**96-well half-skirt PCR plate, 0.1 mL**

**Who and why**
- Laboratories running small samples in low-profile thermal cyclers. Each plate is filled, sealed, spun, cycled and discarded.

**Volume and cost**
- 2,000,000 a year, at USD 0.50 or less each, packed
- 20 g or less; ten stacked no taller than 100 mm

**Must fit**
- Pipettes: 8 x 12 wells at 9.0 mm pitch
- Cycler block: 17° included tapered holes, from 5.6 mm mouth and 10 mm depth to 6.4 mm mouth and 13 mm depth. The block top is 115 x 75 mm and stands 8 mm above its surround
- Cycler lid: sealing surface 15.3 to 15.6 mm above the plate's lowest point
- Microplate nests: made for plates 85.48 ±0.25 mm wide and up to 127.76 mm long
- Cover retainers: two per long side, 18 mm wide, centred 26 mm either side of the middle, 83.8 mm apart across the plate; one mid-way along each short side, 22 mm wide, 124.6 mm apart
- Seals: film, or strip caps with 5.6 mm plugs entering 2.5 mm

**Performance**
- At least 0.1 mL usable under a cap; no more than 0.22 mL to the brim, to limit air over the sample
- A 25 µL sample follows the block with a time constant of 6 s or less

**Loads and handling**
- Heated lid: 300 N in total, at up to 110 °C
- Spin: 2,000 x g in a carrier that supports the wells
- Finger pinch across the width: 20 N
- Lifts out of the block by hand after a run
- Orientation clear by eye and touch

**Environment**
- Samples from -20 to 95 °C
- One autoclave cycle at 121 °C, unsealed
- Outside wiped with 70% ethanol or bleach
- Sample surfaces free of nucleases and DNA

**Design reasoning**

**What is already fixed**

The pitch, block taper, cap plug, lid height and nest width are given. I am left with the walls, the way the wells hang together, and how melt reaches 96 thin tips. The lid's 300 N is 3.1 N a well. It should go straight down each well into the block, not through the plate between wells.

A stiff polycarbonate frame with polypropylene wells would stay flatter when hot. It also needs a second material and a second moulding step, and at USD 0.50 packed I don't want either. I choose one injection moulding in natural medical polypropylene. It flows into thin sections, stands 121 °C unloaded, and tolerates ethanol and bleach.

**A wall thin enough for heat, thick enough to fill**

The well follows the block: 17° included, 6.0 mm across at a shoulder 11 mm above the tip. In the 5.6 mm hole the tip hangs 9.66 mm below the block face, and in the 6.4 mm hole 12.34 mm. That leaves 0.34 and 0.66 mm under the tip, so the taper always seats first.

A 25 µL sample wets about 28 mm² of cone, ignoring the round tip, which hangs clear of the metal. With 0.2 W/mK and a 0.25 mm wall, the time constant is 0.105 J/K x 0.00025 / (0.2 x 0.000028), or 4.7 s. A 0.4 mm wall is easier to mould, but even with the sample spread over 32 mm² of the narrower cone it gives about 6.6 s, over the limit.

Thinner is limited by freezing. A wall sets in roughly s²/(π²α), which with α at 0.09 mm²/s is 0.07 s for 0.25 mm and 0.045 s for 0.2 mm. I take 0.25 mm, with a 0.3 mm round floor that drains the sample to one point.

Carried up to the neck, that wall would leave 0.24 mL to the brim, against the 0.22 allowed. So from 4.5 mm above the tip, just over the 25 µL level, the cone thickens inward. It reaches 0.5 mm at 6.5 mm and keeps that up to the shoulder. This adds about 2.0 g and slows larger samples. The thicker wall also sets after the neck that feeds it, so the first mouldings must be cut open and checked for sinks; if they show, the neck must grow thicker.

**The neck and its seal**

Above the shoulder the outside runs nearly straight, with 1° of draft. The neck wall is 0.32 mm just below the plug and grows to 0.5 mm at the shoulder. The bore is 5.5 mm at 0.5 mm below the top and narrows to 5.43 mm at 2.5 mm, so a 5.6 mm plug is 0.10 to 0.17 mm tight. The deck and rim back the bore at that height, so the plug has to give as well. A 10° lead-in opens to 5.68 mm, so the plug enters before it grips.

Film could seal on a flat deck, but 300 N over nearly 8,000 mm² is only 0.04 MPa. I raise a 7 mm rim by 0.8 mm round each well. After the edge bevel and lead-in, each land is 0.48 mm wide. The 96 lands total 900 mm² and take 0.33 MPa, so each well is pressed shut by itself.

**Deck, skirt and outline**

The rims top out at 15.5 mm, with the deck surface at 14.7 mm. The deck is 1.0 mm thick and the skirt 1.2 mm. The skirt gives fingers a face to hold and stiffens the deck's edge. This matters because polypropylene grows about five times as much as an aluminium block, and the deck tries to bow.

The deepest-seating block limits the skirt's depth. There its foot may hang no more than 8 mm below the block face. I end it 7.2 mm below the deck surface, so it hangs 4.8 mm at most and leaves 3.2 mm underneath for lifting. Inside, the skirt clears the 115 x 75 mm block top by at least 1.6 mm, closest at the cut corner. A 0.4 mm outward lip follows the lower edge.

The foot measures 126.3 x 85.5 mm. The width matches the nest. The length stays 1.46 mm under the nest's 127.76 mm, so the cones locate the plate and gate scars at the ends have room. Six recesses, 1.1 mm deep, bring opposite faces to 83.3 and 124.1 mm, clearing the retainers by 0.25 mm a side. A 6 mm cut corner at A12 shows which way round the plate goes.

In a stack, each foot lands on the deck below and the tips drop into the mouths with 0.23 mm of radial clearance. The stacking pitch is 7.2 mm.

**One straight pull**

The mould parts under the foot. The upper half carries the 96 well pins and the outside of the skirt; the lower half carries the cone pockets. Every wall is drafted for that pull: 2° on the skirt, about 2.5° on the rims and 1° on the necks. The plate shrinks onto the pins, so 77 ejectors push on the deck, one between each four wells. Their 3 mm marks are sunk 0.1 mm and stay off the lands.

Melt runs from the 1.0 mm deck through a small gusset under it into the neck, then into the cone. The gussets leave 2.1 mm of steel between neighbouring pockets. A vent pin at each tip lets the air out.

The shot is 18 g / 0.905, or 19.9 cm³. To beat the 0.07 s freeze it must go in at about 280 cm³/s. One gate would have to feed the far end of the plate in that time. I use four hot-runner edge gates, two in the foot at each short end, each feeding a quarter. Gates on the deck would shorten the path, but a stub standing over 0.8 mm would hold the film off the rims. The long sides stay free of scars because they fit the nest.

At a 12 s cycle, 2,000,000 plates take 6,700 machine hours, so one mould on continuous shifts can do it.

There are no bought parts and nothing to assemble. A robot takes the plate out, the gate tabs are clipped and it cools flat. Every well is leak-tested, then plates are bagged in tens in a clean room.

**Check against the brief**

- **Cost:** not costed. One material, one shot, no assembly and low mass serve it. Resin, machine time, mould, leak test and packing must be priced against USD 0.50 before release.
- **Mass and stack:** met as drawn, at 18 g and 15.5 + 9 x 7.2 = 80.3 mm, against 20 g and 100 mm.
- **Pitch, lid height, block and retainers:** met as drawn, at 9.0 mm and 15.5 mm (15.3 to 15.6 allowed), with the clearances above.
- **Nest:** met as drawn. The width has only 0.23 mm to its upper limit, so mould shrinkage must hold within about 0.27% of length.
- **Seals:** fit met as drawn; tightness, the push a cap needs and rim flatness to be tested.
- **Usable volume:** met, about 0.16 mL below a 2.5 mm plug, where 0.1 is needed.
- **Volume to the brim:** met as drawn. The thin cone holds 27 µL, the thickened part 125 and the bore and lead-in 64, which makes 216 µL against 220.
- **Heat:** 4.7 s through the wall alone. Water and imperfect contact add to it, and have 1.3 s between them. Still water would take about 1.5² / (8 x 0.15), or 1.9 s, so the 6 s limit isn't shown to be met. The help from convection is to be worked out, and the whole to be tested; if it misses, the wall must be thinner and the shot faster.
- **Lid:** to be tested at 110 °C. The stresses are low if the wells share the load evenly. The thinnest free section, in the neck just below the plug, carries 3.13 N / 5.77 mm² = 0.54 MPa. Wedging without friction presses the cone at 0.18 MPa, giving 0.18 x 2.03 / 0.25, or about 1.5 MPa of hoop stress at the top of the thin wall. Yield is about 8 MPa at 100 °C, but lower at 110 °C, where creep counts too.
- **Spin:** skirt and end margin put about 2 N·mm on each millimetre of the 1 mm deck, or 12 MPa against 30 cold. Load gathers at the wells, so this is to be tested.
- **Pinch:** estimated at 15 MPa in the deck; to be tested.
- **Lifting out:** to be tested, and the main weak spot. The 8.5° half angle is below the friction angle, so the cones lock. At a friction of 0.2, release takes 300 x (0.2 - 0.1495) / (0.2 + 0.1495) = 43 N, for an estimated 18 MPa in the deck. At 0.3 it takes 100 N, which scales past the cold yield. Cooling after a run should shrink the cones free, but I can't count on it. So the instructions for use say to ease up one short end first, so that the deck flexes and the cones let go a column at a time, at about 100 / 12 = 8 N each; the test must show that they do. If they don't, the deck must be thickened.
- **Orientation:** met by the cut corner. There are no printed coordinates, though the margins have room for them.
- **Environment:** the material suits the temperatures and wipes. Flatness after the autoclave and knocks at -20 °C, where polypropylene is brittle, are to be tested.
- **Cleanliness:** to be tested on each batch.

One trade-off remains: on a bench the plate stands on its tips, 7.5 mm below the skirt. The pins are still open. One that shifts by 0.05 mm thins one side of a cone to 0.20 mm, which sets in 0.045 s, before the shot is in. The mould must hold them closer or fill at about 440 cm³/s, and short shots and the leak test must confirm the filling.

design.py (build123d, millimetres) builds the pieces and their assembly, and ends with product, the parts list, where each made piece names the folder of its shop programs. Its other words: bodies: what moves as one, the first standing still; order: each copy with the way it comes from, and how far; carries: the load of its use; yearly: how many are made in a year; spec: the ratings, loads, sizes and flows of such a product.

FILE: design.py
"""96-well half-skirt PCR plate, 0.1 mL: one polypropylene moulding that stands on its well tips."""
from math import cos, radians, sin, tan

from build123d import *


# Well grid: ANSI/SLAS 4 pitch, for multichannel pipettes, racks and cycler blocks
COLUMNS, ROWS, PITCH = 12, 8, 9
HEIGHT = 15.5  # well tip to rim, low profile

LENGTH, WIDTH, CORNER_R = 126.3, 85.5, 2.2
KEY, KEY_R = 6, 5  # cut corner at A12, and its blends
SKIRT_H, DRAFT, EDGE_R = 7.2, 2, 0.5
FOOT_W, FOOT_H, FOOT_R = 0.4, 1, 0.2
SKIRT_WALL, DECK_WALL, INSIDE_R = 1.2, 1, 0.3
RECESS_DEPTH, RECESS_RAMP, RECESS_R = 1.1, 2.2, 3
SIDE_RECESS, SIDE_RECESS_X, END_RECESS = 25, 26, 30
EJECTOR_D, EJECTOR_DEPTH = 3, 0.1  # a round mark between each four wells

# Rim and neck: a flat land for sealing film, a bore for the plugs of PCR cap strips
RIM_D, RIM_H = 7, 0.8
RIM_BLEND = 0.15  # the small blends at the rim's edge and root are bevels
BORE_D, NECK_DRAFT = 5.5, 1
BORE_DEPTH = 2.7  # from the top: 2.5 for the plug, and a little room
LEAD_IN, LEAD_IN_ANGLE = 0.5, 10
NECK_ROOT, NECK_ROOT_H = 0.4, 0.8  # gusset that leads the melt from deck to neck

# Cone: that of the 0.2 mL PCR tube, which cycler blocks are cut to
CONE_ANGLE, SHOULDER_D, SHOULDER_Z = 17, 6, 11  # included angle; the neck goes straight on from the shoulder
CONE_WALL = 0.25  # up to THIN_Z, just over the level of a 25 µL sample
UPPER_WALL = 0.5  # from UPPER_Z to the shoulder, to keep the well under 0.22 mL to the brim
THIN_Z, UPPER_Z = 4.5, 6.5
FLOOR = 0.3

DECK_Z = HEIGHT - RIM_H
UNDER_Z = DECK_Z - DECK_WALL
FOOT_Z = DECK_Z - SKIRT_H
HALF_CONE = radians(CONE_ANGLE / 2)


def slope(degrees):
    return tan(radians(degrees))


def cone_r(z, inset=0):
    """Radius of the cone at height z, `inset` under its outer face."""
    return SHOULDER_D / 2 + (z - SHOULDER_Z) * tan(HALF_CONE) - inset / cos(HALF_CONE)


def tip_end(z, inset=0):
    """Where a round tip with its lowest point at z runs into the cone."""
    radius = cone_r(z, inset) * cos(HALF_CONE) / (1 - sin(HALF_CONE))
    return radius * cos(HALF_CONE), z + radius * (1 - sin(HALF_CONE))


def outline():
    """Plan of the foot, with the cut corner and the six recesses."""
    a12 = (LENGTH / 2, WIDTH / 2)
    with BuildSketch() as plan:
        Rectangle(LENGTH, WIDTH)
        fillet(plan.vertices().sort_by_distance(a12)[1:], CORNER_R)
        chamfer(plan.vertices().sort_by_distance(a12)[0], KEY)
        fillet(plan.vertices().sort_by_distance(a12)[:2], KEY_R)
        blended = plan.vertices()
        for turn in (0, 180):
            for mouth, place in (
                (SIDE_RECESS, Pos(-SIDE_RECESS_X, -WIDTH / 2)),
                (SIDE_RECESS, Pos(SIDE_RECESS_X, -WIDTH / 2)),
                (END_RECESS, Pos(LENGTH / 2, 0) * Rot(Z=90)),
            ):
                with Locations(Rot(Z=turn) * place):
                    floor = mouth / 2 - RECESS_RAMP
                    Polygon((-mouth / 2, 0), (mouth / 2, 0), (floor, RECESS_DEPTH), (-floor, RECESS_DEPTH),
                            align=None, mode=Mode.SUBTRACT)
        fillet(plan.vertices() - blended, RECESS_R)
    return plan.sketch


def well_outside():
    """Round tip, cone, shoulder, neck and raised rim, as a solid."""
    root_z = UNDER_Z - NECK_ROOT_H
    neck_r = SHOULDER_D / 2 + (root_z - SHOULDER_Z) * slope(NECK_DRAFT)
    with BuildPart() as well:
        with BuildSketch(Plane.XZ) as profile:
            with BuildLine():
                TangentArc((0, 0), tip_end(0), tangent=(1, 0))
                Polyline(tip_end(0), (SHOULDER_D / 2, SHOULDER_Z), (neck_r, root_z), (neck_r + NECK_ROOT, UNDER_Z),
                         (RIM_D / 2 + RIM_BLEND, DECK_Z), (RIM_D / 2, DECK_Z + RIM_BLEND),
                         (RIM_D / 2 - RIM_H * slope(DRAFT), HEIGHT), (0, HEIGHT), (0, 0))
            make_face()
            chamfer(profile.vertices().group_by(Axis.Y)[-1].sort_by(Axis.X)[-1], RIM_BLEND)
        revolve(axis=Axis.Z)
    return well.part


def well_inside():
    """The room in a well: round floor, cone, neck and lead-in."""
    mouth_z, bore_z = HEIGHT - LEAD_IN, HEIGHT - BORE_DEPTH
    bore_r = BORE_D / 2 - (mouth_z - bore_z) * slope(NECK_DRAFT)
    with BuildPart() as room:
        with BuildSketch(Plane.XZ):
            with BuildLine():
                TangentArc((0, FLOOR), tip_end(FLOOR, CONE_WALL), tangent=(1, 0))
                Polyline(tip_end(FLOOR, CONE_WALL), (cone_r(THIN_Z, CONE_WALL), THIN_Z),
                         (cone_r(UPPER_Z, UPPER_WALL), UPPER_Z), (cone_r(SHOULDER_Z, UPPER_WALL), SHOULDER_Z),
                         (bore_r, bore_z), (BORE_D / 2, mouth_z),
                         (BORE_D / 2 + LEAD_IN * slope(LEAD_IN_ANGLE), HEIGHT), (0, HEIGHT), (0, FLOOR))
            make_face()
        revolve(axis=Axis.Z)
    return room.part


def make_plate():
    plan, outside, inside = outline(), well_outside(), well_inside()
    with BuildPart() as plate:
        # Foot
        with BuildSketch(Plane.XY.offset(FOOT_Z)):
            add(plan)
        extrude(amount=FOOT_H, taper=DRAFT)
        fillet(plate.edges().group_by(Axis.Z)[-1], FOOT_R)
        # Skirt and deck
        with BuildSketch(Plane.XY.offset(FOOT_Z)):
            offset(plan, -FOOT_W)
        extrude(amount=SKIRT_H, taper=DRAFT)
        fillet(plate.edges().group_by(Axis.Z)[-1], EDGE_R)
        # Open underside
        with BuildSketch(Plane.XY.offset(FOOT_Z)):
            offset(plan, -FOOT_W - SKIRT_WALL)
        extrude(amount=SKIRT_H - DECK_WALL, taper=DRAFT, mode=Mode.SUBTRACT)
        fillet(plate.faces().filter_by(Plane.XY).sort_by(Axis.Z)[-2].edges(), INSIDE_R)
        # Ejector seats
        with BuildSketch(Plane.XY.offset(DECK_Z)):
            with GridLocations(PITCH, PITCH, COLUMNS - 1, ROWS - 1):
                Circle(EJECTOR_D / 2)
        extrude(amount=-EJECTOR_DEPTH, mode=Mode.SUBTRACT)
        # Wells
        with GridLocations(PITCH, PITCH, COLUMNS, ROWS):
            add(outside)
            add(inside, mode=Mode.SUBTRACT)
    return plate.part


if __name__ == "__main__":
    assembly = Compound(children=[
        Location((0, 0, 0)) * make_plate(),  # Plate-1
    ])

SKIRT_GRIP = [0, -WIDTH / 2 + FOOT_W, FOOT_Z + SKIRT_H / 2]
END_FOOT = [LENGTH / 2 - RECESS_DEPTH - FOOT_W, 0, FOOT_Z]
A1_X, A1_Y = -PITCH * (COLUMNS - 1) / 2, PITCH * (ROWS - 1) / 2
MOUTH_A1, RIM_A1 = [A1_X, A1_Y, HEIGHT], [A1_X - (RIM_D + BORE_D) / 4, A1_Y, HEIGHT]
ALL_RIMS = [0, 0, HEIGHT]
WEIGHT, LID_FORCE = 0.18, 300  # N
FRICTION = 0.2  # PP on the block: the cones lock under the lid, and this pull frees all 96 at once
RELEASE = round(LID_FORCE * (FRICTION - tan(HALF_CONE)) / (FRICTION + tan(HALF_CONE)))


def act(name, mate, grip, at, hold, by, curve, source="estimate"):
    """A step of routine work with ware from outside: `grip` moves, `hold` is kept still; the curve is mm against N."""
    return {"act": name, "mate": mate, "from": 0, "to": curve[-1][0], "grip": grip, "at": at,
            "hold": hold, "by": by, "curve": curve, "source": source}


product = {
    "name": "96-well half-skirt PCR plate, 0.1 mL",
    "yearly": 2000000,
    "pieces": {"Plate": {"folder": "plate", "material": "PP medical", "finish": "#e0e1e4 plastic"}},
    "bodies": {"plate": ["Plate-1"]},
    "order": [{"put": ["Plate-1"]}],
    "carries": [{"on": ["Plate-1"], "newtons": LID_FORCE}],
    "spec": {
        "size": [LENGTH, WIDTH, HEIGHT],
        "grams": 18,
        "mates": [["Plate-1", "pitch 9"]],
        "wetted": ["Plate-1"],
        "meets": ["water", "ethanol", "bleach", "autoclave"],
        "range_c": [-20, 121],  # cycled to 95, sealed and loaded under a lid at 105 to 110; 121 in the autoclave, open
        "rcf": 2000,  # in a carrier that bears the cones
        "acts": [
            act("plate grip", "gripper", "Plate-1", SKIRT_GRIP, "stack", ["bending of skirt and deck"],
                [[0, 0], [0.7, 8]], "worked"),
            act("lift", "stack of plates", "Plate-1", SKIRT_GRIP, "stack", ["weight"],
                [[0, WEIGHT], [15, WEIGHT]], "worked"),
            act("set in rack", "96-hole work rack", "Plate-1", SKIRT_GRIP, "rack", ["weight", "cones landing in the holes"],
                [[0, -WEIGHT], [9.8, -WEIGHT], [10, 1]]),
            act("pipette into well", "tip 200", "pipette", MOUTH_A1, "Plate-1", ["tip touching the cone"],
                [[0, 0], [13.5, 0], [14, 0.5]]),
            act("press film on", "sealing film", "paddle", RIM_A1, "Plate-1", ["adhesive", "paddle on the rims"],
                [[0, 0], [5, 30], [115, 30], [120, 0]]),
            act("strip cap on, instead of film", "PCR cap strip", "cap", MOUTH_A1, "Plate-1", ["plug 0.1 tight in the neck"],
                [[0, 0], [LEAD_IN, 10], [2, 18], [2.4, 18], [2.5, 25]], "worked for an assumed plug"),
            act("plate in nest", "cycler block", "Plate-1", SKIRT_GRIP, "cycler", ["cones wedging in the block"],
                [[0, -WEIGHT], [9.7, -WEIGHT], [10, 5]]),
            act("heated lid clamp", "cycler lid", "cycler lid", ALL_RIMS, "Plate-1", ["springs of the lid, on all 96 rims"],
                [[0, 0], [1, LID_FORCE]], "top of the usual range"),
            act("lift from block", "cycler block", "Plate-1", END_FOOT, "cycler", ["locked tapers, at worst lifted at both ends at once", "weight"],
                [[0, 0], [1, RELEASE], [1.5, WEIGHT], [15, WEIGHT]], "worked; less once a run has cooled and shrunk the cones"),
            act("seal peel", "sealing film", "tab of the film", RIM_A1, "Plate-1", ["adhesive"],
                [[0, 0], [5, 15], [115, 12], [120, 0]]),
            act("strip cap off", "PCR cap strip", "tab of the strip", MOUTH_A1, "Plate-1", ["plug 0.1 tight in the neck"],
                [[0, 0], [0.2, 18], [2, 8], [2.5, 0]], "worked for an assumed plug"),
        ],
    },
}
